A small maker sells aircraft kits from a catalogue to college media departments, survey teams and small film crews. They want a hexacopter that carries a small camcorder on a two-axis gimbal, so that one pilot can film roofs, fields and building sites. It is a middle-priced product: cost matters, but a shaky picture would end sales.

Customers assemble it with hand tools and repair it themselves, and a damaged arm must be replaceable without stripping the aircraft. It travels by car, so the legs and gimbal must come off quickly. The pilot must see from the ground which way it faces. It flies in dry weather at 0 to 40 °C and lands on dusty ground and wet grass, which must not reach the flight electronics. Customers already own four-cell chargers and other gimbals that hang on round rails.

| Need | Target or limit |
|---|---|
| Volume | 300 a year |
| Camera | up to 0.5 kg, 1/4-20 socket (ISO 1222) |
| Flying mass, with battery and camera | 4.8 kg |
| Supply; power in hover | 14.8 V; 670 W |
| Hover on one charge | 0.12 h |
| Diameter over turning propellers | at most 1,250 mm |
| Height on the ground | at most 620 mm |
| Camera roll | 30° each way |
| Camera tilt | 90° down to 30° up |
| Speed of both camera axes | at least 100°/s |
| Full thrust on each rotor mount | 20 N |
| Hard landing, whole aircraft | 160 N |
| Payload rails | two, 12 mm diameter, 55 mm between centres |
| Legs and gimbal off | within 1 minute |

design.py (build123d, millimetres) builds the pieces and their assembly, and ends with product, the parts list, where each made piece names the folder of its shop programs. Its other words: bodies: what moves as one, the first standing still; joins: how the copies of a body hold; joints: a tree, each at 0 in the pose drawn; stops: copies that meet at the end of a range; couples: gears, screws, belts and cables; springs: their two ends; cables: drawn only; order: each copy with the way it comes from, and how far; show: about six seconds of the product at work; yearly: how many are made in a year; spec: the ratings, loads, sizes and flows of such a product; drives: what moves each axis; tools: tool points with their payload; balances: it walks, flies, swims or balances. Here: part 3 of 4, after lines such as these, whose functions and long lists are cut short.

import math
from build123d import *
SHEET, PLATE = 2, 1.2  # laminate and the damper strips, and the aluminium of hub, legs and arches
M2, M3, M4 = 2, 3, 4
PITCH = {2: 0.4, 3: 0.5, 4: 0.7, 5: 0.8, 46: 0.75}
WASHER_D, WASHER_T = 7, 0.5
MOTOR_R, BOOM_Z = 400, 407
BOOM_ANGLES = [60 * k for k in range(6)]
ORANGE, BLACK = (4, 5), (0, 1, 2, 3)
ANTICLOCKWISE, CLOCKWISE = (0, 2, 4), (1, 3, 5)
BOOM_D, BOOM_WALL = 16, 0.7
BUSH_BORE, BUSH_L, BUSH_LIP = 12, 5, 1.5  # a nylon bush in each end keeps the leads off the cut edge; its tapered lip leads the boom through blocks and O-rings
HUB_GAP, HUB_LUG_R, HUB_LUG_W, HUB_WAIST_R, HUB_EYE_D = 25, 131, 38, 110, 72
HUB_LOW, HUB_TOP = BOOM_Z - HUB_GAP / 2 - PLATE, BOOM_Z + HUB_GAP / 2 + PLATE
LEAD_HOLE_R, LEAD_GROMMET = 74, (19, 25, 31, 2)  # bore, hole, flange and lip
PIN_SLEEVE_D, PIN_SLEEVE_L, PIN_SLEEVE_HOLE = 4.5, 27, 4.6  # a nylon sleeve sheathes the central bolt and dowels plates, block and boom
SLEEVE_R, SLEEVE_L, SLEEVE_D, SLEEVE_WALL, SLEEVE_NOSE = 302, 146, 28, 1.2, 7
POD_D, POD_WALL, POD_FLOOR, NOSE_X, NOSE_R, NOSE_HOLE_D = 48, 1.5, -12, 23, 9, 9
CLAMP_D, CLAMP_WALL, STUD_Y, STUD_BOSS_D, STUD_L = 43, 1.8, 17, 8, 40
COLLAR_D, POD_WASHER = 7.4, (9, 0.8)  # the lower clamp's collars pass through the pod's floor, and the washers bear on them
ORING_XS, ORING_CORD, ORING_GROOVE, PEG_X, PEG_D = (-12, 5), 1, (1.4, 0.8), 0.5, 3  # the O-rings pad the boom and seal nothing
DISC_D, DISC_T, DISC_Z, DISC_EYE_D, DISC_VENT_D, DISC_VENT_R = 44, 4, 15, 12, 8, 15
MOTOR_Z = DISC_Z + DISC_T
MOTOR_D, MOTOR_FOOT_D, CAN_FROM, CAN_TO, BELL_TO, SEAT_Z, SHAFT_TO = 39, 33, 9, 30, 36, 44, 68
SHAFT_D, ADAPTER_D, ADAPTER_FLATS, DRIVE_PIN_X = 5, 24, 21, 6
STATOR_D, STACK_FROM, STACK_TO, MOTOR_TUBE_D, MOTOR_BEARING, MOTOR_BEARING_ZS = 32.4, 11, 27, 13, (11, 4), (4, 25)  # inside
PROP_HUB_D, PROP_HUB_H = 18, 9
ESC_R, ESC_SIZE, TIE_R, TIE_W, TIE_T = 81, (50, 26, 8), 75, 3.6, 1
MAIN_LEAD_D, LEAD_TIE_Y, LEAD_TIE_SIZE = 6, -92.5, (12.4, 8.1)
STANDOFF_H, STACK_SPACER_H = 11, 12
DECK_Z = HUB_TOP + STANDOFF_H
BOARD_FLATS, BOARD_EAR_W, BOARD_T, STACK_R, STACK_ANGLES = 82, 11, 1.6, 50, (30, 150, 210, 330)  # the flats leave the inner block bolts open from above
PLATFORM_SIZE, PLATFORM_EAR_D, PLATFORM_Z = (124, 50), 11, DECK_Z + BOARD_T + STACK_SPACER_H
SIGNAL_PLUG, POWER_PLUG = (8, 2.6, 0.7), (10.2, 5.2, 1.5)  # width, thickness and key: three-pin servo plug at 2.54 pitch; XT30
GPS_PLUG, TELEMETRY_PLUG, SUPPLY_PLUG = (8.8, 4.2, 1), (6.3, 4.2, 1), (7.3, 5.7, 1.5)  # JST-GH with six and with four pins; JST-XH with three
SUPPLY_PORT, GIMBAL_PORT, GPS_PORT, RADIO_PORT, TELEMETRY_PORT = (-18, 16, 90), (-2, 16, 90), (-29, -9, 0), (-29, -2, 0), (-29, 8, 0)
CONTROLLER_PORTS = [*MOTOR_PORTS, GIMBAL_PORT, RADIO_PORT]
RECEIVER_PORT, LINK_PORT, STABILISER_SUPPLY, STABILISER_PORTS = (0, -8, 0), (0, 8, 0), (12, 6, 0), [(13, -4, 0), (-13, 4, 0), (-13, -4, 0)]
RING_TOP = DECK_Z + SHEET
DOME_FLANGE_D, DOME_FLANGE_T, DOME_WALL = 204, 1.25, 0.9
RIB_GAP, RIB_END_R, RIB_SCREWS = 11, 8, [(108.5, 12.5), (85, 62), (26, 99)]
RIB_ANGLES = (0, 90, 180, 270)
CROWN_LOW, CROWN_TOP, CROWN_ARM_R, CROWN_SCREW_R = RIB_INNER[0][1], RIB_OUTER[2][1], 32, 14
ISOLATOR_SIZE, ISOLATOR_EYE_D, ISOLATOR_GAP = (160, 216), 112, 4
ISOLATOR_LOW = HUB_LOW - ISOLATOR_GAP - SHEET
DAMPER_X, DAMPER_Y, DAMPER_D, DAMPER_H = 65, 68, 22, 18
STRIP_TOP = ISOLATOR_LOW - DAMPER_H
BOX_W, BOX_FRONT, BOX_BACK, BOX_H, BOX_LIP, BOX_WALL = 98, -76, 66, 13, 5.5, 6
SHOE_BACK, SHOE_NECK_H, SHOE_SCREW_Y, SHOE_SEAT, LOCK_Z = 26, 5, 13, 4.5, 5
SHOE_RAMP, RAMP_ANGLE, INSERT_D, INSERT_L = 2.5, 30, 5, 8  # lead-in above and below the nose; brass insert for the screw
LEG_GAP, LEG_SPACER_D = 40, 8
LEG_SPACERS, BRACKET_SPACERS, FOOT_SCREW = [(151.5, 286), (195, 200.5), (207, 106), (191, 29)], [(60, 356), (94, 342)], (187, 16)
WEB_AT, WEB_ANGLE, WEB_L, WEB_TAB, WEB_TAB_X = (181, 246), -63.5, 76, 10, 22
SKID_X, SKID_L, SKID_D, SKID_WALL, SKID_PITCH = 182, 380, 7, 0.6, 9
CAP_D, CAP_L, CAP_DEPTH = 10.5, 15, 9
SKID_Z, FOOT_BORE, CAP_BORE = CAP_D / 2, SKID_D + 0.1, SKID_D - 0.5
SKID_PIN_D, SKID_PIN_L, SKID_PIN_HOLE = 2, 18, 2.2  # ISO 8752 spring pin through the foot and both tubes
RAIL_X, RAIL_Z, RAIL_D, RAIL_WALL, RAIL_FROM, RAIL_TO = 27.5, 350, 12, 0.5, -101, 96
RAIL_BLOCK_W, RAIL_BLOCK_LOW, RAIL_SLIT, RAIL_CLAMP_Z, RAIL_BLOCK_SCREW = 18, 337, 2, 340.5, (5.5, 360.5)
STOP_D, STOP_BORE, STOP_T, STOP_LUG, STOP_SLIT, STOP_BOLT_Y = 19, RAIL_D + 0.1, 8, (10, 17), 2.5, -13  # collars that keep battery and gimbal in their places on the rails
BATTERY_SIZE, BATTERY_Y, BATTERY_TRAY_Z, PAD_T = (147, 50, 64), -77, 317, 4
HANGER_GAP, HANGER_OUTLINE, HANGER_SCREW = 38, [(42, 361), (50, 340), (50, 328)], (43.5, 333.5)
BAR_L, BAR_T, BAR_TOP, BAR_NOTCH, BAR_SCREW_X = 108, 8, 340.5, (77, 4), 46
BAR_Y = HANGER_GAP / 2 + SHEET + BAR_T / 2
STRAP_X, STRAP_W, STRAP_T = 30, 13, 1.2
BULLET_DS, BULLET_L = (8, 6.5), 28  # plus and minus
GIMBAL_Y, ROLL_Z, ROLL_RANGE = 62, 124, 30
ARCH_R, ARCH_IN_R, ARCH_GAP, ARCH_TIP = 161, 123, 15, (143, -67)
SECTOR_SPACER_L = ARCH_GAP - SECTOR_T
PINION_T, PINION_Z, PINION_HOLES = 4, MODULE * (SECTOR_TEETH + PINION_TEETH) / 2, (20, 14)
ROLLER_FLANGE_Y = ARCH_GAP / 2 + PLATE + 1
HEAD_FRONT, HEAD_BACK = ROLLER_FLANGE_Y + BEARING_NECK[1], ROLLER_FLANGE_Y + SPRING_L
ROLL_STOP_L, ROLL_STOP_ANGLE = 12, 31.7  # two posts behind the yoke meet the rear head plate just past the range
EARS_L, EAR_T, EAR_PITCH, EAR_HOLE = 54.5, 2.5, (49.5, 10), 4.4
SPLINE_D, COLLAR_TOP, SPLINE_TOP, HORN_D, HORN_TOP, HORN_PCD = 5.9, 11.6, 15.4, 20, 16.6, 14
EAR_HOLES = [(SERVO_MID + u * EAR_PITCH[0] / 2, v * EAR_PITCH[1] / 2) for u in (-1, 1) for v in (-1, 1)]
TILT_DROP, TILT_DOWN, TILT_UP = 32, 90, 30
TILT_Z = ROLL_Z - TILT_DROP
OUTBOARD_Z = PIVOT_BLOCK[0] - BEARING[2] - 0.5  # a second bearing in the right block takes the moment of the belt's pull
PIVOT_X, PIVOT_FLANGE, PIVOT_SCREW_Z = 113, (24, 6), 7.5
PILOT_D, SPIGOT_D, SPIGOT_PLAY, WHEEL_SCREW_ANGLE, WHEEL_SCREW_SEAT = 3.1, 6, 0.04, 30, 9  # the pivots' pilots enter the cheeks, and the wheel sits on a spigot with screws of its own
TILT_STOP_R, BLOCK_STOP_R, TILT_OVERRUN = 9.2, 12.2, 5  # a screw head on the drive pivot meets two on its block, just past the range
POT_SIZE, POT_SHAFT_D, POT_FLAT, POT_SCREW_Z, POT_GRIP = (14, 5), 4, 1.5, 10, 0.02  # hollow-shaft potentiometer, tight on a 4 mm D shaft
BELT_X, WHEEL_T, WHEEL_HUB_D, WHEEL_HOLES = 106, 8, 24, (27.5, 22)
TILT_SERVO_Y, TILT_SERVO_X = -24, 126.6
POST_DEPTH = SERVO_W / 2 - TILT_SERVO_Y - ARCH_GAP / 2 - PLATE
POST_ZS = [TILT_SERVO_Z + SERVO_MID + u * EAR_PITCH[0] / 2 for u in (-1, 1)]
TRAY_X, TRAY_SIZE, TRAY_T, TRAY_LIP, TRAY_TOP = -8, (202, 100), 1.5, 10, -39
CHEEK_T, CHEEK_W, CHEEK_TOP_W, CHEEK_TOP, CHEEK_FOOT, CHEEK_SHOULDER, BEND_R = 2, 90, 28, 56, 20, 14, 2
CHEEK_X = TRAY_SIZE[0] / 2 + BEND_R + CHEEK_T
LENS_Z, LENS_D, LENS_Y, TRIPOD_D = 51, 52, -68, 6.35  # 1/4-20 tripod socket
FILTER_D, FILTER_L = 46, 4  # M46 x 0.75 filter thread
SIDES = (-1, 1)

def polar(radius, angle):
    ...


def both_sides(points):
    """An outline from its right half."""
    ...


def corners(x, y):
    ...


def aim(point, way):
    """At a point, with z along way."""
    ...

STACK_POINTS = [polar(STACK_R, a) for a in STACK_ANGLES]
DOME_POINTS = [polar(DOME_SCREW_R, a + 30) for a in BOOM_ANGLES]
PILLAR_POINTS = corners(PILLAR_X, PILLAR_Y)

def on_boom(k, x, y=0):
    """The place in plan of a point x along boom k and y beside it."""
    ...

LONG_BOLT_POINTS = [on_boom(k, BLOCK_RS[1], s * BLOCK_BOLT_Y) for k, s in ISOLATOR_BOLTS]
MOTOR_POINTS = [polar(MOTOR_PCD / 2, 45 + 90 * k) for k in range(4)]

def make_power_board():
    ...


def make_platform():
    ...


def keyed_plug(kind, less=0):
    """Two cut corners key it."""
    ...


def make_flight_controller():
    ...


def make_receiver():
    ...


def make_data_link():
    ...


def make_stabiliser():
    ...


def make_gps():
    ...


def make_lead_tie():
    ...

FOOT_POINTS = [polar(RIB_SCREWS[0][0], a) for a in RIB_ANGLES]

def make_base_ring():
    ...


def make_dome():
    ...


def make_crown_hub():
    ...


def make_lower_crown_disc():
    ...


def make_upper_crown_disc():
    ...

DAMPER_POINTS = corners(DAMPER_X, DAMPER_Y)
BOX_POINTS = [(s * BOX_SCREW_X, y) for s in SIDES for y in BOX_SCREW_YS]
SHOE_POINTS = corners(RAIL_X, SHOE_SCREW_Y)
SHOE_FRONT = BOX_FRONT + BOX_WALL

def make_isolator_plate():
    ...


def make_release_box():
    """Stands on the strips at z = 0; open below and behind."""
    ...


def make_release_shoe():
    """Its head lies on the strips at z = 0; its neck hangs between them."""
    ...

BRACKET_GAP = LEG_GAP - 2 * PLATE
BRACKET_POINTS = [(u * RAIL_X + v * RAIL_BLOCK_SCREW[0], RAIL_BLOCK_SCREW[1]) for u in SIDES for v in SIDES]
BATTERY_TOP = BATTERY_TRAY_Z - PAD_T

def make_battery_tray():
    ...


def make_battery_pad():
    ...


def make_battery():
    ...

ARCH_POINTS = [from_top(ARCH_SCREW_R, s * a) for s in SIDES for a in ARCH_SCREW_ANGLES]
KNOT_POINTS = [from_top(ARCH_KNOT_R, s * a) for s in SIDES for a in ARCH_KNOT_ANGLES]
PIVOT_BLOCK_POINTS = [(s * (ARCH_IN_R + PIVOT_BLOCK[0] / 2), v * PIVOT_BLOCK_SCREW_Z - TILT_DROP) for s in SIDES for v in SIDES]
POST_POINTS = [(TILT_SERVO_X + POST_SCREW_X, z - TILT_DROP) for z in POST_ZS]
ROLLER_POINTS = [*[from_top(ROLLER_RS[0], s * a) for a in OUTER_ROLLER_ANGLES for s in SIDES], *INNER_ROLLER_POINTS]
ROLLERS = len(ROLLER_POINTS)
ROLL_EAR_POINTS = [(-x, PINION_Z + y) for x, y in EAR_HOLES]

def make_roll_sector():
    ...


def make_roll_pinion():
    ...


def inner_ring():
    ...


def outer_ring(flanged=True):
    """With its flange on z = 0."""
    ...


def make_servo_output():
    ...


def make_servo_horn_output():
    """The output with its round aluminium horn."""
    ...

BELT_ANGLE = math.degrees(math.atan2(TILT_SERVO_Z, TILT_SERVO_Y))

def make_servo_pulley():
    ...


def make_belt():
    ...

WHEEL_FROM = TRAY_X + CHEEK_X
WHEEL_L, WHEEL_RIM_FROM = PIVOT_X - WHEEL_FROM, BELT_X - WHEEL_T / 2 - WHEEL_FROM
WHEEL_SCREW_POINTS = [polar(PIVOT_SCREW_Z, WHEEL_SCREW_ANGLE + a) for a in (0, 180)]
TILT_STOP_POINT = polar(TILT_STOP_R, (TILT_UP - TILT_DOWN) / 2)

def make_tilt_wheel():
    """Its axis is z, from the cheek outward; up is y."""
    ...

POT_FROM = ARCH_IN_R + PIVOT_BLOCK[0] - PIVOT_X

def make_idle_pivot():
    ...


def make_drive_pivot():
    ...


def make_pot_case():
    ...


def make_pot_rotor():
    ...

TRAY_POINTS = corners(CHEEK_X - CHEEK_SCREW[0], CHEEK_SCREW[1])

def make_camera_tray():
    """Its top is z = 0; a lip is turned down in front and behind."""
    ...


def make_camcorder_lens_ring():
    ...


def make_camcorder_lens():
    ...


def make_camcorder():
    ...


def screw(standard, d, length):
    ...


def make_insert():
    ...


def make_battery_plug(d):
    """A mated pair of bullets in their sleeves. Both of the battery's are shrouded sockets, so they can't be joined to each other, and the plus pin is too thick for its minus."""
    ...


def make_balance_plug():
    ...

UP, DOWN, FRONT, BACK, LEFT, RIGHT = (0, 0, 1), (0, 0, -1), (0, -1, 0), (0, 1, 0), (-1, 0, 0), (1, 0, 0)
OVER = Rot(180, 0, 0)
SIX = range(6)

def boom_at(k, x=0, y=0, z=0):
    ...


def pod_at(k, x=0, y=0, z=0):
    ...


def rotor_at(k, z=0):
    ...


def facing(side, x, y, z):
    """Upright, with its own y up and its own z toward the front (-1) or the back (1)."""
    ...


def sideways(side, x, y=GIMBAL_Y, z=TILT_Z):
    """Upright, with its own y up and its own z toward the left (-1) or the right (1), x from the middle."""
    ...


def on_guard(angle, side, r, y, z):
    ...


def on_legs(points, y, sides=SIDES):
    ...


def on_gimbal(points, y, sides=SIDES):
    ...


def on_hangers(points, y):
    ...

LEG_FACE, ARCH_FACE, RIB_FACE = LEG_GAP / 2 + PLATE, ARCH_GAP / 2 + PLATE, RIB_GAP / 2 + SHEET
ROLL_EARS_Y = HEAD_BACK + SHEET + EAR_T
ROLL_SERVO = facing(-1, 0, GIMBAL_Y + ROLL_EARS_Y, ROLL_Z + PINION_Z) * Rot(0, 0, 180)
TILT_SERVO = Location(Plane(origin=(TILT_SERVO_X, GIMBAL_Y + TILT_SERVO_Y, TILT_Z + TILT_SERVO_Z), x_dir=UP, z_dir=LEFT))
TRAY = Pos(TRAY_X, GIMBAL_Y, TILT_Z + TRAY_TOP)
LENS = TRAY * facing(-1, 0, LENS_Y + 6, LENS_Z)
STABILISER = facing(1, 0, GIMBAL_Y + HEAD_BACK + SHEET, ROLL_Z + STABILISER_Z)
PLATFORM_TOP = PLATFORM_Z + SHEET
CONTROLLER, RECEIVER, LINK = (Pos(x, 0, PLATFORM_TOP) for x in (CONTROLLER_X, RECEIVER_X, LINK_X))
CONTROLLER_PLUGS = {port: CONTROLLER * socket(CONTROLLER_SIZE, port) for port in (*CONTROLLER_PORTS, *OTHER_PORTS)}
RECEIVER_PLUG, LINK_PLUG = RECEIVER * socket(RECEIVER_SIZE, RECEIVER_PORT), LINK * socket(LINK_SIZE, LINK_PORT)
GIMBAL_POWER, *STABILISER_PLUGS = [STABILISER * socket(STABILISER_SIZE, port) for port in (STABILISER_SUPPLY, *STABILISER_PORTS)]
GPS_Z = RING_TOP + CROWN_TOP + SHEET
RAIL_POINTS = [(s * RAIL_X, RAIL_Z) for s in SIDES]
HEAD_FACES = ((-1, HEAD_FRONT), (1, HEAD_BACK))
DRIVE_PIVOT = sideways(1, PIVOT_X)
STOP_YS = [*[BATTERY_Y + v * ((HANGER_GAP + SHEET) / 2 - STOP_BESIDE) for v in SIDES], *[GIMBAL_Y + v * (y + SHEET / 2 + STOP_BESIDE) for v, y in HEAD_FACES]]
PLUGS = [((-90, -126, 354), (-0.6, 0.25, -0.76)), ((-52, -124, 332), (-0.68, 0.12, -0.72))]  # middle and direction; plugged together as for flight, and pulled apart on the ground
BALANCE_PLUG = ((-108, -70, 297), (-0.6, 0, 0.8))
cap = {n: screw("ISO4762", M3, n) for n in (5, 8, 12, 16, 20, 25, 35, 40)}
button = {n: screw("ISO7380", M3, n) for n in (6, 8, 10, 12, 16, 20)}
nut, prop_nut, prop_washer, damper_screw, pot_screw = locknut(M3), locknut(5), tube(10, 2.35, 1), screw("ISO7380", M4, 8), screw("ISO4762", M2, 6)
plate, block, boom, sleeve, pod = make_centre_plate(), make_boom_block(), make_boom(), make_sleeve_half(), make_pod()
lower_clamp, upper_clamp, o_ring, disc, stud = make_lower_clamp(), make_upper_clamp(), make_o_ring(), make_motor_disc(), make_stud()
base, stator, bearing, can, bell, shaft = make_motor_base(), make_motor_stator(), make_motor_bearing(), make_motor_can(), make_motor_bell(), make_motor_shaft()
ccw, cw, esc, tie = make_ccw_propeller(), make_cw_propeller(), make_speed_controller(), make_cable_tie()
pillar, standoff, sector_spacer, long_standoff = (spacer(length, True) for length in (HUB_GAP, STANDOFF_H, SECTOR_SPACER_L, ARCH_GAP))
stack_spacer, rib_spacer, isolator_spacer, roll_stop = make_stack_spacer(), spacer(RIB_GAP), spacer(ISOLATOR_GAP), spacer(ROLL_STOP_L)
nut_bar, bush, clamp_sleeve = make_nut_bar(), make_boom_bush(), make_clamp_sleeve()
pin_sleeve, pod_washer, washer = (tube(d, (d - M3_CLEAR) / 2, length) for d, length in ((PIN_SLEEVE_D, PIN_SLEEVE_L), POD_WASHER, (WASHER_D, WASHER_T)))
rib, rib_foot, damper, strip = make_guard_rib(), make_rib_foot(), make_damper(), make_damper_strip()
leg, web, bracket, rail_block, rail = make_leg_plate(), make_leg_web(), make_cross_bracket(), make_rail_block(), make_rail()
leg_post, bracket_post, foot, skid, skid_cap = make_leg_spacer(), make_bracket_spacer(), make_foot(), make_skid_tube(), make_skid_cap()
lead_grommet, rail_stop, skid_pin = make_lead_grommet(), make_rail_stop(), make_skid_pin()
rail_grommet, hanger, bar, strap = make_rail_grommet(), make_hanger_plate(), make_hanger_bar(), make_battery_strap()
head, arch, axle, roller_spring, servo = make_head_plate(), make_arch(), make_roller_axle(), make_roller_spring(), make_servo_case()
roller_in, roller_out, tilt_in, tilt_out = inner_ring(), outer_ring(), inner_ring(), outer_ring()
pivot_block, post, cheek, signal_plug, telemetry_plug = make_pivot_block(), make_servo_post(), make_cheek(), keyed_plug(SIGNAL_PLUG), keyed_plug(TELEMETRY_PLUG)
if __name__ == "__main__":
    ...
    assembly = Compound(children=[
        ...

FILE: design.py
        *[boom_at(k, SLEEVE_R) * turn * sleeve for k in BLACK for turn in (OVER, Pos())],  # Black sleeve half
        *[boom_at(k, SLEEVE_R) * turn * sleeve for k in ORANGE for turn in (OVER, Pos())],  # Orange sleeve half
        *[pod_at(k) * pod for k in BLACK],  # Black pod
        *[pod_at(k) * pod for k in ORANGE],  # Orange pod
        *[pod_at(k) * OVER * lower_clamp for k in SIX],  # Lower motor clamp
        *[pod_at(k) * upper_clamp for k in SIX],  # Upper motor clamp
        *[pod_at(k, x) * Rot(0, 90, 0) * o_ring for k in SIX for x in ORING_XS],  # Clamp O-ring
        *[pod_at(k, z=DISC_Z) * disc for k in SIX],  # Motor disc
        *[pod_at(k, 0, s * STUD_Y, MOTOR_Z) * OVER * stud for k in SIX for s in SIDES],  # Pod stud
        *[pod_at(k, 0, s * STUD_Y, POD_FLOOR) * clamp_sleeve for k in SIX for s in SIDES],  # Clamp sleeve
        *[pod_at(k, 0, s * STUD_Y, POD_FLOOR) * OVER * pod_washer for k in SIX for s in SIDES],  # Pod washer
        *[pod_at(k, 0, s * STUD_Y, POD_FLOOR - POD_WASHER[1]) * OVER * nut for k in SIX for s in SIDES],  # Pod nut
        *[pod_at(k, *p, DISC_Z) * OVER * button[8] for k in SIX for p in MOTOR_POINTS],  # Motor screw
        *[pod_at(k, z=MOTOR_Z) * base for k in SIX],  # Motor base
        *[pod_at(k, z=MOTOR_Z) * stator for k in SIX],  # Motor stator

        *[pod_at(k, z=MOTOR_Z + z) * bearing for k in SIX for z in MOTOR_BEARING_ZS],  # Motor bearing
        *[rotor_at(k) * can for k in SIX],  # Motor magnet ring
        *[rotor_at(k) * bell for k in SIX],  # Motor bell
        *[rotor_at(k) * shaft for k in SIX],  # Motor shaft
        *[rotor_at(k, SEAT_Z) * ccw for k in ANTICLOCKWISE],  # Propeller CCW
        *[rotor_at(k, SEAT_Z) * cw for k in CLOCKWISE],  # Propeller CW
        *[rotor_at(k, SEAT_Z + PROP_HUB_H) * prop_washer for k in SIX],  # Propeller washer
        *[rotor_at(k, SEAT_Z + PROP_HUB_H + 1) * prop_nut for k in SIX],  # Propeller nut
        *[boom_at(k, ESC_R, 0, HUB_TOP - BOOM_Z) * esc for k in SIX],  # Speed controller
        *[boom_at(k, TIE_R, 0, HUB_TOP - BOOM_Z) * tie for k in SIX],  # Cable tie
        Pos(0, LEAD_TIE_Y, HUB_TOP - PLATE) * Rot(0, 0, 90) * OVER * make_lead_tie(),  # Lead tie-1
        *[Pos(*polar(LEAD_HOLE_R, a + 30), HUB_TOP - PLATE / 2) * lead_grommet for a in BOOM_ANGLES],  # Lead grommet
        Pos(0, LEAD_HOLE_R, HUB_LOW + PLATE / 2) * lead_grommet,  # Lead grommet-7
        *[Pos(*p, HUB_TOP) * standoff for p in DOME_POINTS + STACK_POINTS],  # Deck standoff
        *[Pos(*p, HUB_TOP - PLATE) * OVER * button[6] for p in DOME_POINTS + STACK_POINTS],  # Standoff screw
        Pos(0, 0, DECK_Z) * make_power_board(),  # Power board-1
        *[Pos(*p, DECK_Z + BOARD_T) * stack_spacer for p in STACK_POINTS],  # Stack spacer
        Pos(0, 0, PLATFORM_Z) * make_platform(),  # Controller platform-1
        *[Pos(*p, PLATFORM_TOP) * button[6] for p in STACK_POINTS],  # Platform screw
        CONTROLLER * make_flight_controller(),  # Flight controller-1
        RECEIVER * make_receiver(),  # Radio receiver-1
        LINK * make_data_link(),  # Data link-1
        *[place * signal_plug for place in (*[CONTROLLER_PLUGS[port] for port in CONTROLLER_PORTS], RECEIVER_PLUG, *STABILISER_PLUGS)],  # Signal plug
        *[place * telemetry_plug for place in (CONTROLLER_PLUGS[TELEMETRY_PORT], LINK_PLUG)],  # Telemetry plug
        CONTROLLER_PLUGS[GPS_PORT] * keyed_plug(GPS_PLUG),  # GPS plug-1
        CONTROLLER_PLUGS[SUPPLY_PORT] * keyed_plug(SUPPLY_PLUG),  # Supply plug-1
        GIMBAL_POWER * keyed_plug(POWER_PLUG),  # Gimbal power plug-1
        Pos(0, 0, DECK_Z) * make_base_ring(),  # Dome base ring-1
        Pos(0, 0, RING_TOP) * make_dome(),  # Dome-1
        *[Pos(*p, RING_TOP + DOME_FLANGE_T) * button[8] for p in DOME_POINTS],  # Dome screw
        *[on_guard(a, -1, 0, y, 0) * rib for a in RIB_ANGLES for y in (RIB_GAP / 2, -RIB_FACE)],  # Guard rib
        *[Pos(*p, RING_TOP) * Rot(0, 0, a) * rib_foot for p, a in zip(FOOT_POINTS, RIB_ANGLES)],  # Rib foot
        *[Pos(*p, DECK_Z) * OVER * button[8] for p in FOOT_POINTS],  # Rib foot screw
        *[on_guard(a, 1, RIB_SCREWS[1][0], -RIB_GAP / 2, RIB_SCREWS[1][1]) * rib_spacer for a in RIB_ANGLES],  # Rib spacer
        *[on_guard(a, -1, r, RIB_FACE, z) * button[20] for a in RIB_ANGLES for r, z in RIB_SCREWS],  # Rib bolt
        *[on_guard(a, 1, r, RIB_FACE, z) * nut for a in RIB_ANGLES for r, z in RIB_SCREWS],  # Rib nut
        Pos(0, 0, RING_TOP + CROWN_LOW) * make_crown_hub(),  # Crown hub-1
        Pos(0, 0, RING_TOP + CROWN_LOW - SHEET) * Rot(0, 0, 90) * make_lower_crown_disc(),  # Lower crown disc-1
        Pos(0, 0, GPS_Z - SHEET) * make_upper_crown_disc(),  # Upper crown disc-1
        *[Pos(0, s * CROWN_SCREW_R, RING_TOP + CROWN_LOW - SHEET) * OVER * button[8] for s in SIDES],  # Crown screw
        *[Pos(s * CROWN_SCREW_R, 0, GPS_Z) * button[8] for s in SIDES],  # Crown screw
        Pos(0, 0, GPS_Z) * make_gps(),  # Satellite receiver-1
        Pos(0, 0, ISOLATOR_LOW) * make_isolator_plate(),  # Isolator plate-1
        *[Pos(*p, ISOLATOR_LOW + SHEET) * isolator_spacer for p in LONG_BOLT_POINTS + PILLAR_POINTS],  # Isolator spacer
        *[Pos(*p, STRIP_TOP) * damper for p in DAMPER_POINTS],  # Damper
        *[Pos(*p, ISOLATOR_LOW + SHEET) * damper_screw for p in DAMPER_POINTS],  # Damper screw
        *[Pos(*p, STRIP_TOP - SHEET) * OVER * damper_screw for p in DAMPER_POINTS],  # Damper screw
        *[place * strip for place in (Pos(0, 0, STRIP_TOP) * Rot(0, 180, 0), Pos(0, 0, STRIP_TOP - SHEET))],  # Damper strip
        Pos(0, 0, STRIP_TOP) * make_release_box(),  # Release box-1
        *[Pos(*p, STRIP_TOP - SHEET) * OVER * button[10] for p in BOX_POINTS],  # Box screw
        Pos(0, 0, STRIP_TOP) * make_release_shoe(),  # Release shoe-1
        facing(-1, 0, SHOE_FRONT, STRIP_TOP + LOCK_Z) * make_insert(),  # Release insert-1
        facing(-1, 0, BOX_FRONT, STRIP_TOP + LOCK_Z) * screw("ISO4762", M4, 16),  # Release screw-1
        *[Pos(*p, STRIP_TOP + SHOE_SEAT) * cap[16] for p in SHOE_POINTS],  # Shoe screw
        *[facing(1, x, 0, z) * rail_block for x, z in RAIL_POINTS],  # Rail block
        *[facing(1, x, RAIL_FROM, z) * rail for x, z in RAIL_POINTS],  # Rail
        *[sideways(s, RAIL_X + RAIL_BLOCK_W / 2, 0, RAIL_CLAMP_Z) * cap[25] for s in SIDES],  # Rail clamp bolt
        *[sideways(-s, RAIL_BLOCK_W / 2 - RAIL_X, 0, RAIL_CLAMP_Z) * nut for s in SIDES],  # Rail clamp nut
        *[facing(v, 0, v * BRACKET_GAP / 2, 0) * bracket for v in SIDES],  # Cross bracket
        *[facing(v, x, v * LEG_GAP / 2, z) * button[8] for v in SIDES for x, z in BRACKET_POINTS],  # Bracket screw
        *[facing(-u, 0, v * (LEG_FACE - PLATE / 2) + u * PLATE / 2, 0) * leg for v in SIDES for u in SIDES],  # Leg plate
        *[facing(-u, 0, 0, 0) * Location(WEB_AT, WEB_ANGLE) * Rot(90, 0, 0) * Pos(0, 0, -SHEET / 2) * web for u in SIDES],  # Leg web
        *[place * leg_post for place in on_legs(LEG_SPACERS, -LEG_GAP / 2, [1])],  # Leg spacer
        *[place * bracket_post for place in on_legs(BRACKET_SPACERS, -BRACKET_GAP / 2, [1])],  # Bracket spacer
        *[place * button[8] for place in on_legs([*LEG_SPACERS, FOOT_SCREW], LEG_FACE)],  # Leg screw
        *[place * button[10] for place in on_legs(BRACKET_SPACERS, LEG_FACE)],  # Leg top screw
        *[facing(-u, u * SKID_X, 0, SKID_Z) * foot for u in SIDES],  # Foot
        *[facing(1, u * SKID_X + v * SKID_PITCH / 2, -SKID_L / 2, SKID_Z) * skid for u in SIDES for v in SIDES],  # Skid tube
        *[sideways(u, SKID_X, 0, SKID_Z) * skid_pin for u in SIDES],  # Skid pin
        *[place * skid_cap for place in on_legs([(SKID_X, SKID_Z)], SKID_L / 2 - CAP_DEPTH)],  # Skid cap
        *[place * hanger for place in on_hangers([(0, 0)], HANGER_GAP / 2)],  # Battery hanger
        *[place * rail_grommet for place in on_hangers(RAIL_POINTS, (HANGER_GAP + SHEET) / 2)],  # Rail grommet
        *[place * rail_grommet for v, y in HEAD_FACES for place in on_gimbal([(x, z - ROLL_Z) for x, z in RAIL_POINTS], y + SHEET / 2, [v])],  # Rail grommet
        *[facing(1, x, y - STOP_T / 2, z) * rail_stop for y in STOP_YS for x, z in RAIL_POINTS],  # Rail stop
        *[sideways(s, RAIL_X + STOP_LUG[0] / 2, y, RAIL_Z + STOP_BOLT_Y) * cap[16] for y in STOP_YS for s in SIDES],  # Stop bolt
        *[sideways(-s, STOP_LUG[0] / 2 - RAIL_X, y, RAIL_Z + STOP_BOLT_Y) * nut for y in STOP_YS for s in SIDES],  # Stop nut
        *[place * bar for place in on_hangers([(0, 0)], HANGER_GAP / 2 + SHEET)],  # Hanger bar
        *[place * button[16] for place in on_hangers(both_sides([HANGER_SCREW]), BAR_Y + BAR_T / 2)],  # Hanger bolt
        *[place * OVER * nut for place in on_hangers(both_sides([HANGER_SCREW]), HANGER_GAP / 2)],  # Hanger nut
        Pos(0, BATTERY_Y, BATTERY_TRAY_Z) * make_battery_tray(),  # Battery tray-1
        *[Pos(x, BATTERY_Y + y, BATTERY_TRAY_Z) * OVER * button[10] for x, y in corners(BAR_SCREW_X, BAR_Y)],  # Battery tray screw
        Pos(0, BATTERY_Y, BATTERY_TOP) * make_battery_pad(),  # Battery pad-1
        Pos(0, BATTERY_Y, BATTERY_TOP) * make_battery(),  # Battery-1
        *[Pos(s * STRAP_X, BATTERY_Y, BATTERY_TOP) * strap for s in SIDES],  # Battery strap
        aim(*PLUGS[0]) * make_battery_plug(BULLET_DS[0]),  # Plus plug-1
        aim(*PLUGS[1]) * make_battery_plug(BULLET_DS[1]),  # Minus plug-1
        Location(Plane(origin=BALANCE_PLUG[0], x_dir=Vector(BACK).cross(Vector(BALANCE_PLUG[1])), z_dir=BALANCE_PLUG[1])) * make_balance_plug(),  # Balance plug-1
        *[facing(-1, 0, GIMBAL_Y + y, ROLL_Z) * head for y in (-HEAD_FRONT, HEAD_BACK + SHEET)],  # Gimbal head plate
        *[place * axle for place in on_gimbal(ROLLER_POINTS, -HEAD_FRONT, [1])],  # Roller axle
        *[place * button[8] for v, y in HEAD_FACES for place in on_gimbal(ROLLER_POINTS, y + SHEET, [v])],  # Axle screw
        *[place * roller_spring for place in on_gimbal(ROLLER_POINTS, ROLLER_FLANGE_Y, [1])],  # Roller spring
        *[place * OVER * roller_in for place in on_gimbal(ROLLER_POINTS, ROLLER_FLANGE_Y)],  # Roller inner ring
        *[place * OVER * roller_out for place in on_gimbal(ROLLER_POINTS, ROLLER_FLANGE_Y)],  # Roller outer ring
        ROLL_SERVO * servo,  # Roll servo-1
        ROLL_SERVO * make_servo_horn_output(),  # Roll servo output-1
        *[place * OVER * button[12] for place in on_gimbal(ROLL_EAR_POINTS, HEAD_BACK, [1])],  # Roll servo bolt
        *[place * washer for place in on_gimbal(ROLL_EAR_POINTS, ROLL_EARS_Y, [1])],  # Servo washer
        *[place * nut for place in on_gimbal(ROLL_EAR_POINTS, ROLL_EARS_Y + WASHER_T, [1])],  # Roll servo nut
        ROLL_SERVO * Pos(0, 0, HORN_TOP) * make_roll_pinion(),  # Roll pinion-1
        *[ROLL_SERVO * Pos(*polar(HORN_PCD / 2, 90 * k), HORN_TOP + PINION_T) * button[8] for k in range(4)],  # Pinion screw
        STABILISER * make_stabiliser(),  # Gimbal stabiliser-1
        *[facing(-1, 0, GIMBAL_Y + y, ROLL_Z) * arch for y in (-ARCH_GAP / 2, ARCH_FACE)],  # Gimbal arch
        facing(-1, 0, GIMBAL_Y + ARCH_GAP / 2, ROLL_Z) * make_roll_sector(),  # Roll sector-1
        *[place * sector_spacer for place in on_gimbal(ARCH_POINTS, -ARCH_GAP / 2, [1])],  # Sector spacer
        *[place * long_standoff for place in on_gimbal(KNOT_POINTS, -ARCH_GAP / 2, [1])],  # Arch spacer
        *[place * button[6] for place in on_gimbal(ARCH_POINTS + KNOT_POINTS, ARCH_FACE, [-1])],  # Arch screw
        *[place * roll_stop for place in on_gimbal(KNOT_POINTS, ARCH_FACE, [1])],  # Roll stop
        *[place * button[20] for place in on_gimbal(KNOT_POINTS, ARCH_FACE + ROLL_STOP_L, [1])],  # Roll stop screw
        *[place * button[10] for place in on_gimbal(ARCH_POINTS, ARCH_FACE, [1])],  # Sector screw
        *[sideways(s, ARCH_IN_R) * pivot_block for s in SIDES],  # Pivot block
        *[place * button[8] for place in on_gimbal(PIVOT_BLOCK_POINTS, ARCH_FACE)],  # Pivot block screw
        *[sideways(s, ARCH_IN_R - 1) * tilt_out for s in SIDES],  # Tilt bearing outer ring
        *[sideways(s, ARCH_IN_R - 1) * tilt_in for s in SIDES],  # Tilt bearing inner ring
        sideways(1, ARCH_IN_R + OUTBOARD_Z) * outer_ring(flanged=False),  # Outboard bearing outer ring-1
        sideways(1, ARCH_IN_R + OUTBOARD_Z) * inner_ring(),  # Outboard bearing inner ring-1
        *[sideways(1, ARCH_IN_R, z=TILT_Z + s * BLOCK_STOP_R) * OVER * cap[5] for s in SIDES],  # Tilt stop screw
        DRIVE_PIVOT * Pos(*TILT_STOP_POINT, PIVOT_FLANGE[1]) * cap[5],  # Tilt stop screw-3
        sideways(1, PIVOT_X + POT_FROM) * make_pot_case(),  # Tilt potentiometer-1
        sideways(1, PIVOT_X + POT_FROM) * make_pot_rotor(),  # Potentiometer rotor-1
        *[sideways(1, PIVOT_X + POT_FROM + 2, z=TILT_Z + s * POT_SCREW_Z) * pot_screw for s in SIDES],  # Potentiometer screw
        *[Pos(TILT_SERVO_X, GIMBAL_Y - ARCH_FACE, TILT_Z + z) * post for z in POST_ZS],  # Servo post
        *[place * cap[35] for place in on_gimbal(POST_POINTS, ARCH_FACE + POST_DEPTH, [-1])],  # Post bolt
        *[place * OVER * nut for place in on_gimbal(POST_POINTS, ARCH_GAP / 2, [-1])],  # Post nut
        TILT_SERVO * servo,  # Tilt servo-1
        TILT_SERVO * make_servo_output(),  # Tilt servo output-1
        *[TILT_SERVO * Pos(*p, EAR_T) * washer for p in EAR_HOLES],  # Servo washer
        *[TILT_SERVO * Pos(*p, EAR_T + WASHER_T) * button[8] for p in EAR_HOLES],  # Tilt servo screw
        TILT_SERVO * Rot(0, 0, 90 - BELT_ANGLE) * make_servo_pulley(),  # Servo pulley-1
        TILT_SERVO * Pos(0, 0, SPLINE_TOP + 3) * cap[8],  # Pulley screw-1
        sideways(1, BELT_X) * Rot(0, 0, BELT_ANGLE) * make_belt(),  # Tilt belt-1
        sideways(1, WHEEL_FROM) * make_tilt_wheel(),  # Tilt wheel-1
        sideways(-1, PIVOT_X) * make_idle_pivot(),  # Idle pivot-1
        DRIVE_PIVOT * make_drive_pivot(),  # Drive pivot-1
        *[DRIVE_PIVOT * Pos(*p, WHEEL_SCREW_SEAT - WHEEL_L) * OVER * cap[12] for p in WHEEL_SCREW_POINTS],  # Wheel screw
        *[sideways(1, CHEEK_T - PIVOT_X, z=TILT_Z + s * PIVOT_SCREW_Z) * cap[8] for s in SIDES],  # Idle pivot screw
        *[sideways(-1, CHEEK_T - WHEEL_FROM, z=TILT_Z + s * PIVOT_SCREW_Z) * cap[25] for s in SIDES],  # Drive pivot screw
        TRAY * make_camera_tray(),  # Camera tray-1
        *[Pos(TRAY_X + s * CHEEK_X, GIMBAL_Y, TILT_Z) * Rot(0, 0, 90 - 90 * s) * cheek for s in SIDES],  # Tray cheek
        *[TRAY * Pos(*p) * button[10] for p in TRAY_POINTS],  # Cheek bolt
        *[TRAY * Pos(*p, -TRAY_T - CHEEK_T) * OVER * nut for p in TRAY_POINTS],  # Cheek nut
        TRAY * make_camcorder(),  # Camcorder-1
        LENS * make_camcorder_lens_ring(),  # Camcorder lens ring-1
        LENS * make_camcorder_lens(),  # Camcorder lens-1
        TRAY * Pos(0, 0, -TRAY_T) * OVER * screw("ISO4762", TRIPOD_D, 6.5),  # Camera screw-1
    ])


# ---- Pieces


def made(folder, material, finish, **more):
    return {"folder": folder, "material": material, "finish": finish, **more}


def bought(name, material, finish, grams, **more):
    return {"bought": name, "material": material, "finish": finish, "grams": grams, **more}


def thread(d, start, end, male=False):
    return {"male": male, "d": d, "pitch": PITCH.get(d, 1.27), "from": start, "to": end}


def bought_spacer(length, threaded=False):
    entry = bought(f"aluminium round spacer M3 x {length}, {'threaded' if threaded else 'plain'}, outside 6", "aluminium", "black anodised", round(0.06 * length, 2))
    return entry | ({"threads": [thread(M3, (0, 0, 0), (0, 0, length))]} if threaded else {})


LAMINATE, STRONG_ALLOY = "phenolic laminate", "aluminium 7075-T6"
ALLOY, SHEET_ALLOY, ACETAL, NYLON, SPRING_STEEL = "aluminium 6061-T6", "aluminium 5052-H32", "acetal (POM)", "PA6-GF30", "stainless steel 304"
CARBON, TAN, BLACK_PLASTIC, ORANGE_PLASTIC, BRIGHT, DARK = "#232120 plastic", "#c9a55c plastic", "black plastic", "#ff6a2b plastic", "stainless steel", "blackened steel"
FRAME_BLACK = "#232120 anodised"
MOTOR = "brushless outrunner motor 3216, 700 KV, 350 W, 26 A, with M5 propeller adapter"
ROLL_UNIT = "hobby servo standard 60 g, digital, 300 deg, 1 N m, 0.08 s for 60 deg, with round horn"
TILT_UNIT = "hobby servo standard 60 g, digital, multi-turn for an outside potentiometer, 1 N m, 0.08 s for 60 deg"
CAMCORDER, POT = "HD camcorder with its own battery, 1/4-20 socket", "hollow-shaft position potentiometer 5k, 4 mm D bore"
F685, OUTBOARD = "flanged ball bearing F685ZZ 5 x 11 x 5", "deep-groove ball bearing 685ZZ 5 x 11 x 5"
# Screws without a locknut have threadlocker in metal; those in acetal, and the release screw in its brass insert, have a nylon patch
STANDARD = [
    ("ISO4762 M3x35", BRIGHT, ["Block bolt", "Central bolt", "Post bolt"]), ("ISO4762 M3x40", BRIGHT, ["Isolator bolt"]), ("ISO4762 M3x16", BRIGHT, ["Shoe screw", "Stop bolt"]),
    ("ISO4762 M3x25", BRIGHT, ["Rail clamp bolt", "Drive pivot screw"]), ("ISO4762 M3x8", BRIGHT, ["Pulley screw", "Idle pivot screw"]), ("ISO4762 M4x16", BRIGHT, ["Release screw"]),
    ("ISO4762 M3x12", BRIGHT, ["Wheel screw"]), ("ISO4762 M3x5", DARK, ["Tilt stop screw"]), (f"INSERT M4x{INSERT_L}", "brass", ["Release insert"]),
    ("ISO4762 M2x6", BRIGHT, ["Potentiometer screw"]), ("ISO7380 M3x6", BRIGHT, ["Standoff screw", "Platform screw", "Arch screw"]), ("ISO7380 M4x8", BRIGHT, ["Damper screw"]),
    ("ISO7380 M3x8", BRIGHT, ["Pillar top screw", "Motor screw", "Dome screw", "Rib foot screw", "Crown screw", "Axle screw", "Pinion screw", "Tilt servo screw"]),
    ("ISO7380 M3x8", DARK, ["Bracket screw", "Leg screw", "Pivot block screw"]), ("ISO7380 M3x10", DARK, ["Box screw", "Leg top screw", "Battery tray screw", "Cheek bolt"]),
    ("ISO7380 M3x12", BRIGHT, ["Pillar bottom screw", "Roll servo bolt"]), ("ISO7380 M3x10", BRIGHT, ["Sector screw"]), ("ISO7380 M3x16", BRIGHT, ["Hanger bolt"]),
    ("ISO7380 M3x20", DARK, ["Roll stop screw", "Rib bolt"]), (f"STUD M3x{STUD_L}", BRIGHT, ["Pod stud"]), ("ISO7040 M5", DARK, ["Propeller nut"]), ("ISO7089 M5", DARK, ["Propeller washer"]),
    ("ISO10511 M3", BRIGHT, ["Block nut", "Isolator nut", "Pod nut", "Rail clamp nut", "Stop nut", "Hanger nut", "Roll servo nut", "Post nut", "Cheek nut"]),
    ("ISO10511 M3", DARK, ["Rib nut"]), ("ISO7089 M3", BRIGHT, ["Servo washer", "Central washer"]),
]
pieces = {
    "Centre plate": made("centre_plate", ALLOY, FRAME_BLACK),
    "Boom block": made("boom_block", NYLON, BLACK_PLASTIC),
    "Boom": made("boom", ALLOY, FRAME_BLACK),
    "Nut bar": made("nut_bar", ALLOY, "aluminium"),
    "Black sleeve half": made("sleeve_half", "ASA", "#2b2d30 plastic"),
    "Orange sleeve half": made("sleeve_half", "ASA", ORANGE_PLASTIC),
    "Black pod": made("pod", "ASA", "#2b2d30 plastic"),
    "Orange pod": made("pod", "ASA", ORANGE_PLASTIC),
    "Lower motor clamp": made("lower_clamp", NYLON, BLACK_PLASTIC),
    "Upper motor clamp": made("upper_clamp", NYLON, BLACK_PLASTIC),
    "Clamp sleeve": made("clamp_sleeve", ALLOY, "aluminium"),
    "Motor disc": made("motor_disc", ALLOY, "aluminium"),
    "Power board": made("power_board", "FR4", "black plastic"),
    "Controller platform": made("platform", LAMINATE, TAN),
    "Dome base ring": made("base_ring", LAMINATE, TAN),
    "Dome": made("dome", "PETG", "clear"),
    "Guard rib": made("guard_rib", LAMINATE, CARBON),
    "Rib foot": made("rib_foot", ACETAL, BLACK_PLASTIC),
    "Crown hub": made("crown_hub", ACETAL, BLACK_PLASTIC),
    "Lower crown disc": made("lower_crown_disc", LAMINATE, CARBON),
    "Upper crown disc": made("upper_crown_disc", LAMINATE, TAN),
    "Isolator plate": made("isolator_plate", LAMINATE, TAN),
    "Damper strip": made("damper_strip", ALLOY, FRAME_BLACK),
    "Release box": made("release_box", ACETAL, BLACK_PLASTIC),
    "Release shoe": made("release_shoe", ACETAL, BLACK_PLASTIC),
    "Rail block": made("rail_block", ALLOY, "black anodised"),
    "Rail": made("rail", ALLOY, FRAME_BLACK),
    "Rail stop": made("rail_stop", ACETAL, BLACK_PLASTIC),
    "Cross bracket": made("cross_bracket", STRONG_ALLOY, FRAME_BLACK),
    "Leg plate": made("leg_plate", ALLOY, FRAME_BLACK),
    "Leg web": made("leg_web", LAMINATE, CARBON),
    "Leg spacer": made("leg_spacer", ALLOY, "red anodised"),
    "Bracket spacer": made("bracket_spacer", ALLOY, "red anodised"),
    "Foot": made("foot", ACETAL, BLACK_PLASTIC),
    "Skid tube": made("skid_tube", STRONG_ALLOY, FRAME_BLACK),
    "Skid cap": made("skid_cap", "rubber EPDM", "black rubber"),
    "Battery hanger": made("hanger_plate", LAMINATE, "#3a3736 plastic"),
    "Hanger bar": made("hanger_bar", ACETAL, "#2b2d30 plastic"),
    "Battery tray": made("battery_tray", LAMINATE, CARBON),
    "Battery pad": made("battery_pad", "foam", "black rubber"),
    "Gimbal head plate": made("head_plate", LAMINATE, CARBON),
    "Roller axle": made("roller_axle", ALLOY, "aluminium"),
    "Roller spring": made("roller_spring", SPRING_STEEL, BRIGHT),
    "Roll pinion": made("roll_pinion", ACETAL, BLACK_PLASTIC),
    "Gimbal arch": made("arch", ALLOY, FRAME_BLACK),
    "Roll sector": made("roll_sector", LAMINATE, "#c98f3c plastic"),
    "Pivot block": made("pivot_block", ALLOY, "black anodised"),
    "Servo post": made("servo_post", ALLOY, "black anodised"),
    "Tilt wheel": made("tilt_wheel", ACETAL, BLACK_PLASTIC),
    "Idle pivot": made("idle_pivot", ALLOY, "black anodised"),
    "Drive pivot": made("drive_pivot", ALLOY, "black anodised"),
    "Camera tray": made("camera_tray", SHEET_ALLOY, "#3c403c anodised"),
    "Tray cheek": made("cheek", SHEET_ALLOY, "#3c403c anodised"),
    "Motor base": bought(MOTOR, "aluminium", "black anodised", 15, threads=[thread(M3, (*p, 0), (*p, 5)) for p in MOTOR_POINTS]),
    "Motor stator": bought(MOTOR, "copper on silicon steel", "copper", 58),
    "Motor bearing": bought(MOTOR, "bearing steel", BRIGHT, 1.5),
    "Motor magnet ring": bought(MOTOR, "steel and magnets", "#e6e6de paint", 35),
    "Motor bell": bought(MOTOR, "aluminium", "black anodised", 6),
    "Motor shaft": bought(MOTOR, "steel and aluminium", "aluminium", 17, threads=[thread(SHAFT_D, (0, 0, SEAT_Z + 6), (0, 0, SHAFT_TO), male=True)]),
    "Propeller CCW": bought("carbon propeller 13 x 4.5, anticlockwise, bore 5", "carbon composite", CARBON, 17),
    "Propeller CW": bought("carbon propeller 13 x 4.5, clockwise, bore 5", "carbon composite", CARBON, 17),
    "Clamp O-ring": {"bought": f"ORING {BOOM_D}x{ORING_CORD}", "finish": "black rubber"},

    "Speed controller": bought("brushless speed controller 40 A, 3 to 6 cells, opto, sleeved, with bullet sockets", "circuit board", "#2f4fc8 plastic", 28),
    "Cable tie": bought("cable tie 3.6 x 140", "PA6", BLACK_PLASTIC, 0.4, flexible=True),
    "Lead tie": bought("cable tie 3.6 x 140", "PA6", BLACK_PLASTIC, 0.3, flexible=True),
    "Lead grommet": bought(f"rubber grommet for a 25 mm hole, 25 x 19, {PLATE} mm panel", "rubber", "black rubber", 3, flexible=True),
    "Boom bush": bought(f"nylon tube-end cable bush for a {BOOM_D} x {BOOM_WALL} tube, bore {BUSH_BORE}", "PA6", BLACK_PLASTIC, 0.35),
    "Central sleeve": bought(f"nylon spacer sleeve M3 x {PIN_SLEEVE_L}, outside {PIN_SLEEVE_D}", "PA6", "white plastic", 0.25),
    "Pod washer": bought("large washer ISO7093 M3, 9 x 0.8, stainless", "stainless steel", BRIGHT, 0.35),
    "Skid pin": bought(f"slotted spring pin ISO 8752 {SKID_PIN_D} x {SKID_PIN_L}, heavy duty, 2.82 kN", "stainless spring steel", BRIGHT, 0.27, flexible=True),
    "Flight controller": bought("flight controller 5 V with gyros, accelerometers and barometer", "ABS", "#38343a plastic", 38),
    "Radio receiver": bought("radio receiver 2.4 GHz 5 V, serial output", "ABS", "#b98d80 plastic", 11),
    "Data link": bought("telemetry radio 915 MHz 5 V", "ABS", "grey plastic", 10),
    "Satellite receiver": bought("GPS and compass module 5 V, 50 mm", "ABS", "#4a4a44 plastic", 24),
    "Gimbal stabiliser": bought("two-axis servo gimbal stabiliser 6 V with gyros", "ABS", BLACK_PLASTIC, 15),
    "Damper": bought("silicone buffer mount 22 x 18 M4, two tapped holes", "silicone", "#d8344a rubber", 9, threads=[thread(M4, (0, 0, 0), (0, 0, 7)), thread(M4, (0, 0, DAMPER_H), (0, 0, DAMPER_H - 7))]),
    "Rail grommet": bought("thin-wall rubber grommet for a 12 mm gimbal rail, 14 mm hole, 2 mm panel", "rubber", "black rubber", 0.6),
    "Battery": bought("lithium polymer battery 4S2P 14.8 V 10 Ah 25C, soft flight pack with balance lead", "lithium polymer", "#1d1c1f plastic", 1000),
    "Battery strap": bought("hook-and-loop battery strap 13 x 300", "fabric", "#121212 fabric", 4, flexible=True),
    "Plus plug": bought("anti-spark bullet connector pair 8 mm 200 A with pre-charge tip, red sleeves", "brass", "#e0304c plastic", 12),
    "Minus plug": bought("bullet connector pair 6.5 mm 200 A, black sleeves", "brass", BLACK_PLASTIC, 8),
    "Balance plug": bought("balance plug JST-XH 5 pin", "PA6", "white plastic", 1),
    "Signal plug": bought("keyed plug, 3 pins at 2.54", "PA6", BLACK_PLASTIC, 0.3),
    "GPS plug": bought("keyed plug JST-GH, 6 pins at 1.25", "PA6", "white plastic", 0.3),
    "Telemetry plug": bought("keyed plug JST-GH, 4 pins at 1.25", "PA6", "white plastic", 0.2),
    "Supply plug": bought("keyed plug JST-XH, 3 pins at 2.5", "PA6", "white plastic", 0.4),
    "Gimbal power plug": bought("keyed plug XT30, 15 A", "PA6", "#e8c23c plastic", 1),
    "Hub pillar": bought_spacer(HUB_GAP, True),
    "Deck standoff": bought_spacer(STANDOFF_H, True),
    "Sector spacer": bought_spacer(SECTOR_SPACER_L, True),
    "Arch spacer": bought_spacer(ARCH_GAP, True),
    "Stack spacer": bought(f"male-female hexagon standoff M3 x {STACK_SPACER_H} + 6, 5.5 across flats, aluminium", "aluminium", "black anodised", 0.85,
                           threads=[thread(M3, (0, 0, 0), (0, 0, -2 * M3), male=True), thread(M3, (0, 0, STACK_SPACER_H), (0, 0, STACK_SPACER_H - 2 * M3))]),
    "Rib spacer": bought_spacer(RIB_GAP),
    "Isolator spacer": bought_spacer(ISOLATOR_GAP),
    "Roll stop": bought_spacer(ROLL_STOP_L),
    "Roller inner ring": bought(F685, "bearing steel", BRIGHT, 0.7),
    "Roller outer ring": bought(F685, "bearing steel", BRIGHT, 1.5),
    "Tilt bearing inner ring": bought(F685, "bearing steel", BRIGHT, 0.7),
    "Tilt bearing outer ring": bought(F685, "bearing steel", BRIGHT, 1.5),
    "Outboard bearing inner ring": bought(OUTBOARD, "bearing steel", BRIGHT, 0.7),
    "Outboard bearing outer ring": bought(OUTBOARD, "bearing steel", BRIGHT, 1.2),
    "Roll servo": bought(ROLL_UNIT, "PA6-GF30", BLACK_PLASTIC, 58),
    "Roll servo output": bought(ROLL_UNIT, "aluminium", "aluminium", 5, threads=[thread(M3, (*polar(HORN_PCD / 2, 90 * k), HORN_TOP), (*polar(HORN_PCD / 2, 90 * k), HORN_TOP - 4.2)) for k in range(4)]),
    "Tilt servo": bought(TILT_UNIT, "PA6-GF30", "#2a2426 plastic", 58),
    "Tilt servo output": bought(TILT_UNIT, "brass", "brass", 1.5, threads=[thread(M3, (0, 0, SPLINE_TOP), (0, 0, SPLINE_TOP - 6))]),
    "Servo pulley": bought("timing pulley HTD 3M, 20 teeth, 6 mm belt, 25-tooth servo spline", "aluminium", "aluminium", 7),
    "Tilt belt": bought("timing belt round-tooth 3 mm, 6 wide, endless, 330 long, 110 teeth", "rubber", "black rubber", 4.3, flexible=True),
    "Tilt potentiometer": bought(POT, "PBT-GF30", BLACK_PLASTIC, 1.5),
    "Potentiometer rotor": bought(POT, "acetal", "white plastic", 0.2),
    "Camcorder": bought(CAMCORDER, "ABS", "#222326 plastic", 335, threads=[thread(TRIPOD_D, (0, 0, 0), (0, 0, 6)), thread(FILTER_D, (0, LENS_Y + 6, LENS_Z), (0, LENS_Y + 6 + FILTER_L, LENS_Z))]),
    "Camcorder lens ring": bought(CAMCORDER, "aluminium", "#8f8682 anodised", 8, threads=[thread(FILTER_D, (0, 0, 0), (0, 0, -FILTER_L), male=True)]),
    "Camcorder lens": bought(CAMCORDER, "glass", "#10161a plastic", 7),
    "Camera screw": bought("camera screw 1/4-20 x 1/4", "stainless steel", BRIGHT, 4, threads=[thread(TRIPOD_D, (0, 0, 0), (0, 0, -6.5), male=True)]),
    **{name: {"bought": size, "finish": finish} for size, finish, names in STANDARD for name in names},
}


def some(name, first, last=None):
    """Copies first to last of a piece, or with one number the first so many."""
    return [f"{name}-{n}" for n in (range(first, last + 1) if last else range(1, first + 1))]


def of_boom(name, k, each=1):
    return some(name, each * k + 1, each * k + each)


def coloured(name, k, each=1):
    return of_boom(f"Black {name}", k, each) if k in BLACK else of_boom(f"Orange {name}", k - len(BLACK), each)


def propeller(k):
    return [f"Propeller {'CCW' if k in ANTICLOCKWISE else 'CW'}-{k // 2 + 1}"]


def motor_parts(k):
    return [*of_boom("Motor bearing", k, 2), *[f"Motor {part}-{k + 1}" for part in ("base", "stator", "magnet ring", "bell", "shaft")]]


# ---- Bodies and joints

ROTORS = [f"rotor {name}" for name in ("right", "rear right", "rear left", "left", "front left", "front right")]
CAMCORDER_PARTS = ["Camcorder-1", "Camcorder lens ring-1", "Camcorder lens-1"]
bodies = {
    "frame": ["Centre plate-1"],
    **{ROTORS[k]: [*propeller(k), *[f"{name}-{k + 1}" for name in ("Motor magnet ring", "Motor bell", "Motor shaft", "Propeller washer", "Propeller nut")]] for k in SIX},
    "yoke": [*some("Gimbal arch", 2), "Roll sector-1", *some("Sector spacer", 8), *some("Arch spacer", 2), *some("Arch screw", 10), *some("Sector screw", 8), *some("Pivot block", 2),
             *some("Roll stop", 2), *some("Roll stop screw", 2), *some("Tilt stop screw", 2), "Outboard bearing outer ring-1",
             *some("Pivot block screw", 8), *some("Tilt bearing outer ring", 2), "Tilt potentiometer-1", *some("Potentiometer screw", 2), *some("Servo post", 2), *some("Post bolt", 2),
             *some("Post nut", 2), "Tilt servo-1", *some("Servo washer", 5, 8), *some("Tilt servo screw", 4), "Tilt belt-1"],
    "tray": ["Camera tray-1", *some("Tray cheek", 2), *some("Cheek bolt", 4), *some("Cheek nut", 4), "Tilt wheel-1", "Idle pivot-1", "Drive pivot-1", *some("Idle pivot screw", 2),
             *some("Drive pivot screw", 2), *some("Wheel screw", 2), "Tilt stop screw-3", *some("Tilt bearing inner ring", 2), "Outboard bearing inner ring-1", "Potentiometer rotor-1", *CAMCORDER_PARTS, "Camera screw-1"],
    "roll pinion": ["Roll pinion-1", "Roll servo output-1", *some("Pinion screw", 4)],
    "tilt pulley": ["Servo pulley-1", "Tilt servo output-1", "Pulley screw-1"],
    **{f"roller {n}": [f"Roller outer ring-{n}", f"Roller outer ring-{n + ROLLERS}"] for n in range(1, ROLLERS + 1)},
}


def hinge(name, on, moves, at, axis, **more):
    return {"name": name, "type": "hinge", "on": on, "moves": moves, "at": list(at), "axis": axis, **more}


joints = [
    *[hinge(ROTORS[k], "frame", ROTORS[k], rotor_at(k).position, UP) for k in SIX],
    hinge("roll", "frame", "yoke", (0, GIMBAL_Y, ROLL_Z), BACK, range=[-ROLL_RANGE, ROLL_RANGE]),  # all of it in flight; on its skids the gimbal hangs too low for more than 12 degrees with the camera tilted
    hinge("tilt", "yoke", "tray", (0, GIMBAL_Y, TILT_Z), RIGHT, range=[-TILT_UP, TILT_DOWN]),
    hinge("roll pinion", "frame", "roll pinion", ROLL_SERVO.position, BACK),
    hinge("tilt pulley", "yoke", "tilt pulley", TILT_SERVO.position, RIGHT),
    *[hinge(f"roller {n}", "frame", f"roller {n}", (x, GIMBAL_Y, ROLL_Z + z), BACK) for n, (x, z) in enumerate(ROLLER_POINTS, 1)],
]
PLUGGED = [*["Flight controller-1"] * len(CONTROLLER_PORTS), "Radio receiver-1", *["Gimbal stabiliser-1"] * len(STABILISER_PORTS)]
DOME_PLUGS = len(PLUGGED) - len(STABILISER_PORTS)
joins = [
    *[[f"Signal plug-{n}", unit, "press"] for n, unit in enumerate(PLUGGED, 1)], ["Gimbal power plug-1", "Gimbal stabiliser-1", "press"],
    *[[plug, "Flight controller-1", "press"] for plug in ("GPS plug-1", "Supply plug-1", "Telemetry plug-1")], ["Telemetry plug-2", "Data link-1", "press"],
    *[[bush, f"Boom-{k + 1}", "press"] for k in SIX for bush in of_boom("Boom bush", k, 2)],
    *[[stud, f"Motor disc-{k + 1}", "press"] for k in SIX for stud in of_boom("Pod stud", k, 2)],
    ["Release insert-1", "Release shoe-1", "press"], ["Release shoe-1", "Release box-1", "snap"],
    *[[*coloured("sleeve half", k, 2), "snap"] for k in SIX],
    # each tie is also drawn tight round the upper centre plate, captive in two of its slots; the lead tie grips the two main leads there
    *[[f"Cable tie-{k + 1}", f"Speed controller-{k + 1}", "tie"] for k in SIX],
    *[[unit, "Controller platform-1", "glue"] for unit in ("Flight controller-1", "Radio receiver-1", "Data link-1")],  # foam tape
    ["Gimbal stabiliser-1", "Gimbal head plate-2", "glue"], ["Battery pad-1", "Battery tray-1", "glue"],
    ["Satellite receiver-1", "Upper crown disc-1", "glue"],  # self-adhesive hook-and-loop, which parts again
    *[[f"Rail-{n}", f"Rail block-{n}", "clamp"] for n in (1, 2)],
    *[[f"Rail-{n % 2 + 1}", f"Rail stop-{n + 1}", "clamp"] for n in range(8)],
    *[[f"Rail grommet-{n + 1}", f"Rail-{n % 2 + 1}", "press"] for n in range(8)],
    *[[f"Skid pin-{n}", f"Foot-{n}", "press"] for n in (1, 2)],
    *[[f"Skid cap-{n + 1}", f"Skid tube-{2 * (n % 2) + m}", "press"] for n in range(4) for m in (1, 2)],
    *[[f"Battery strap-{n}", other, "tie"] for n in (1, 2) for other in ("Battery-1", "Battery tray-1")],
    *[[f"Tilt bearing outer ring-{n}", f"Pivot block-{n}", "press"] for n in (1, 2)],
    ["Outboard bearing outer ring-1", "Pivot block-2", "press"], ["Potentiometer rotor-1", "Drive pivot-1", "press"],
    *[[f"Roller inner ring-{n}", f"Roller axle-{n}", "press"] for n in range(1, ROLLERS + 1)],
    ["Servo pulley-1", "Tilt servo output-1", "press"],
]

# ---- Order of assembly


def put(copies, way=None, travel=40):
    copies = [copies] if isinstance(copies, str) else copies
    return {"put": copies, "from": list(way), "travel": travel} if way else {"put": copies}


def group(name, steps, way, travel):
    return [{"group": name, "steps": steps}, put(f"@{name}", way, travel)]


def pod_steps(k):
    return [
        *group(f"pod {k + 1}", [put(coloured("pod", k)), put(of_boom("Lower motor clamp", k), UP), put(of_boom("Clamp O-ring", k, 2), UP)], (*on_boom(k, 1), 0), 45),
        put(of_boom("Upper motor clamp", k), UP, 30),
        *group(f"motor {k + 1}", [put(of_boom("Motor disc", k)), put(of_boom("Pod stud", k, 2), UP, 45), put(motor_parts(k), UP, 10), put(of_boom("Motor screw", k, 4), DOWN, 12)], UP, 50),
    ]


def boom_steps(k):
    """The boom drops over its central sleeve; its outer end rests on a block until the hub is bolted."""
    inner, outer = of_boom("Boom bush", k, 2)
    return group(f"boom {k + 1}", [put(f"Boom-{k + 1}"), put(inner, (*on_boom(k, -1), 0), 10), put(outer, (*on_boom(k, 1), 0), 10)], UP, 30)


def bearing_step(name, n, way, travel):
    return put([f"{name} inner ring-{n}", f"{name} outer ring-{n}"], way, travel)


def roller_steps(first):
    return [bearing_step("Roller", n, BACK, 40) for n in range(first, first + ROLLERS)]


def stop_steps(first, way, travel):
    """Two stops, each with its bolt loose in it, slide on the rails and are drawn up there."""
    return [step for n, outside, inside in ((first, LEFT, RIGHT), (first + 1, RIGHT, LEFT))
            for step in group(f"stop {n}", [put(f"Rail stop-{n}"), put(f"Stop bolt-{n}", outside, 18), put(f"Stop nut-{n}", inside, 8)], way, travel)]


def hanger_steps(n, travel):
    return group(f"hanger {n}", [put(f"Battery hanger-{n}"), put(some("Rail grommet", 2 * n - 1, 2 * n), FRONT, 10)], FRONT, travel)


# the speed controllers and the main leads are soldered to the board on the bench, and go on the deck with it before the hub is closed
deck = [put("Centre plate-2"), put(some("Lead grommet", 6), UP, 10), put(some("Deck standoff", 10), UP, 15), put(some("Standoff screw", 10), DOWN, 10),
        put(["Power board-1", *some("Speed controller", 6)], UP, 25), put(some("Stack spacer", 4), UP, 15), {"put": [*some("Cable tie", 6), "Lead tie-1"], "in_place": "tied"}]
isolator = [put("Release box-1"), put(some("Damper strip", 2), DOWN, 10), put(some("Box screw", 6), DOWN, 14), put(some("Damper", 4), UP, 20), put(some("Damper screw", 5, 8), DOWN, 10),
            put("Isolator plate-1", UP, 10), put(some("Damper screw", 4), UP, 10), put(some("Isolator spacer", 8), UP, 10)]
guard = [put("Crown hub-1"), put("Lower crown disc-1", DOWN, 10), put(some("Crown screw", 2), DOWN, 10), put(some("Guard rib", 8), UP, 120), put(some("Rib foot", 4), DOWN, 20),
         *[step for n, a in enumerate(RIB_ANGLES) for step in (put(of_boom("Rib spacer", n), UP, 60), put(of_boom("Rib bolt", n, 3), (*polar(1, a - 90), 0), 22), put(of_boom("Rib nut", n, 3), (*polar(1, a + 90), 0), 8))],
         put("Upper crown disc-1", UP, 10), put(some("Crown screw", 3, 4), UP, 10), put("Satellite receiver-1", UP, 10)]
lid = [put("Dome base ring-1"), put("Dome-1", UP, 10), *group("guard", guard, UP, 100), put(some("Rib foot screw", 4), DOWN, 10)]
tilt_hub = [put("Drive pivot-1"), put("Tilt stop screw-3", RIGHT, 30), put("Tilt wheel-1", LEFT, 25), put(some("Wheel screw", 2), LEFT, 20)]
idle_block = [put("Pivot block-1"), bearing_step("Tilt bearing", 1, RIGHT, 10)]
drive_block = [put("Pivot block-2"), bearing_step("Tilt bearing", 2, LEFT, 10), bearing_step("Outboard bearing", 1, RIGHT, 10), put(some("Tilt stop screw", 2), LEFT, 10)]
cradle = [put("Camera tray-1"), put("Tray cheek-1", LEFT), put("Tray cheek-2", RIGHT), put(some("Cheek bolt", 4), UP, 12), put(some("Cheek nut", 4), DOWN, 12),
          put("Idle pivot-1", LEFT, 10), put(some("Idle pivot screw", 2), RIGHT, 12), *group("tilt hub", tilt_hub, RIGHT, 10), put(some("Drive pivot screw", 2), LEFT, 30),
          *group("idle block", idle_block, LEFT, 15), *group("drive block", drive_block, RIGHT, 30), put(["Tilt potentiometer-1", "Potentiometer rotor-1"], RIGHT, 10), put(some("Potentiometer screw", 2), RIGHT, 10)]
tilt_drive = [put(["Tilt servo-1", "Tilt servo output-1"]), put(some("Servo post", 2), RIGHT, 30), put(some("Servo washer", 5, 8), LEFT, 20), put(some("Tilt servo screw", 4), LEFT, 12),
              put("Servo pulley-1", LEFT, 10), put("Pulley screw-1", LEFT, 18)]
yoke = [put("Gimbal arch-2"), put("Roll sector-1", FRONT, 10), put(some("Sector spacer", 8) + some("Arch spacer", 2), FRONT, 20), put(some("Sector screw", 8) + some("Roll stop", 2), BACK, 15),
        put(some("Roll stop screw", 2), BACK, 25), *group("cradle", cradle, FRONT, 80), put(some("Pivot block screw", 5, 8), BACK, 10), put("Gimbal arch-1", FRONT, 60),
        put(some("Arch screw", 10) + some("Pivot block screw", 4), FRONT, 10), *group("tilt drive", tilt_drive, FRONT, 70), put(some("Post nut", 2), RIGHT, 25), put(some("Post bolt", 2), FRONT),
        {"put": ["Tilt belt-1"], "in_place": "wound"}]  # the endless belt hangs round the drive pivot before the cradle goes in, and is laid on wheel and pulley last
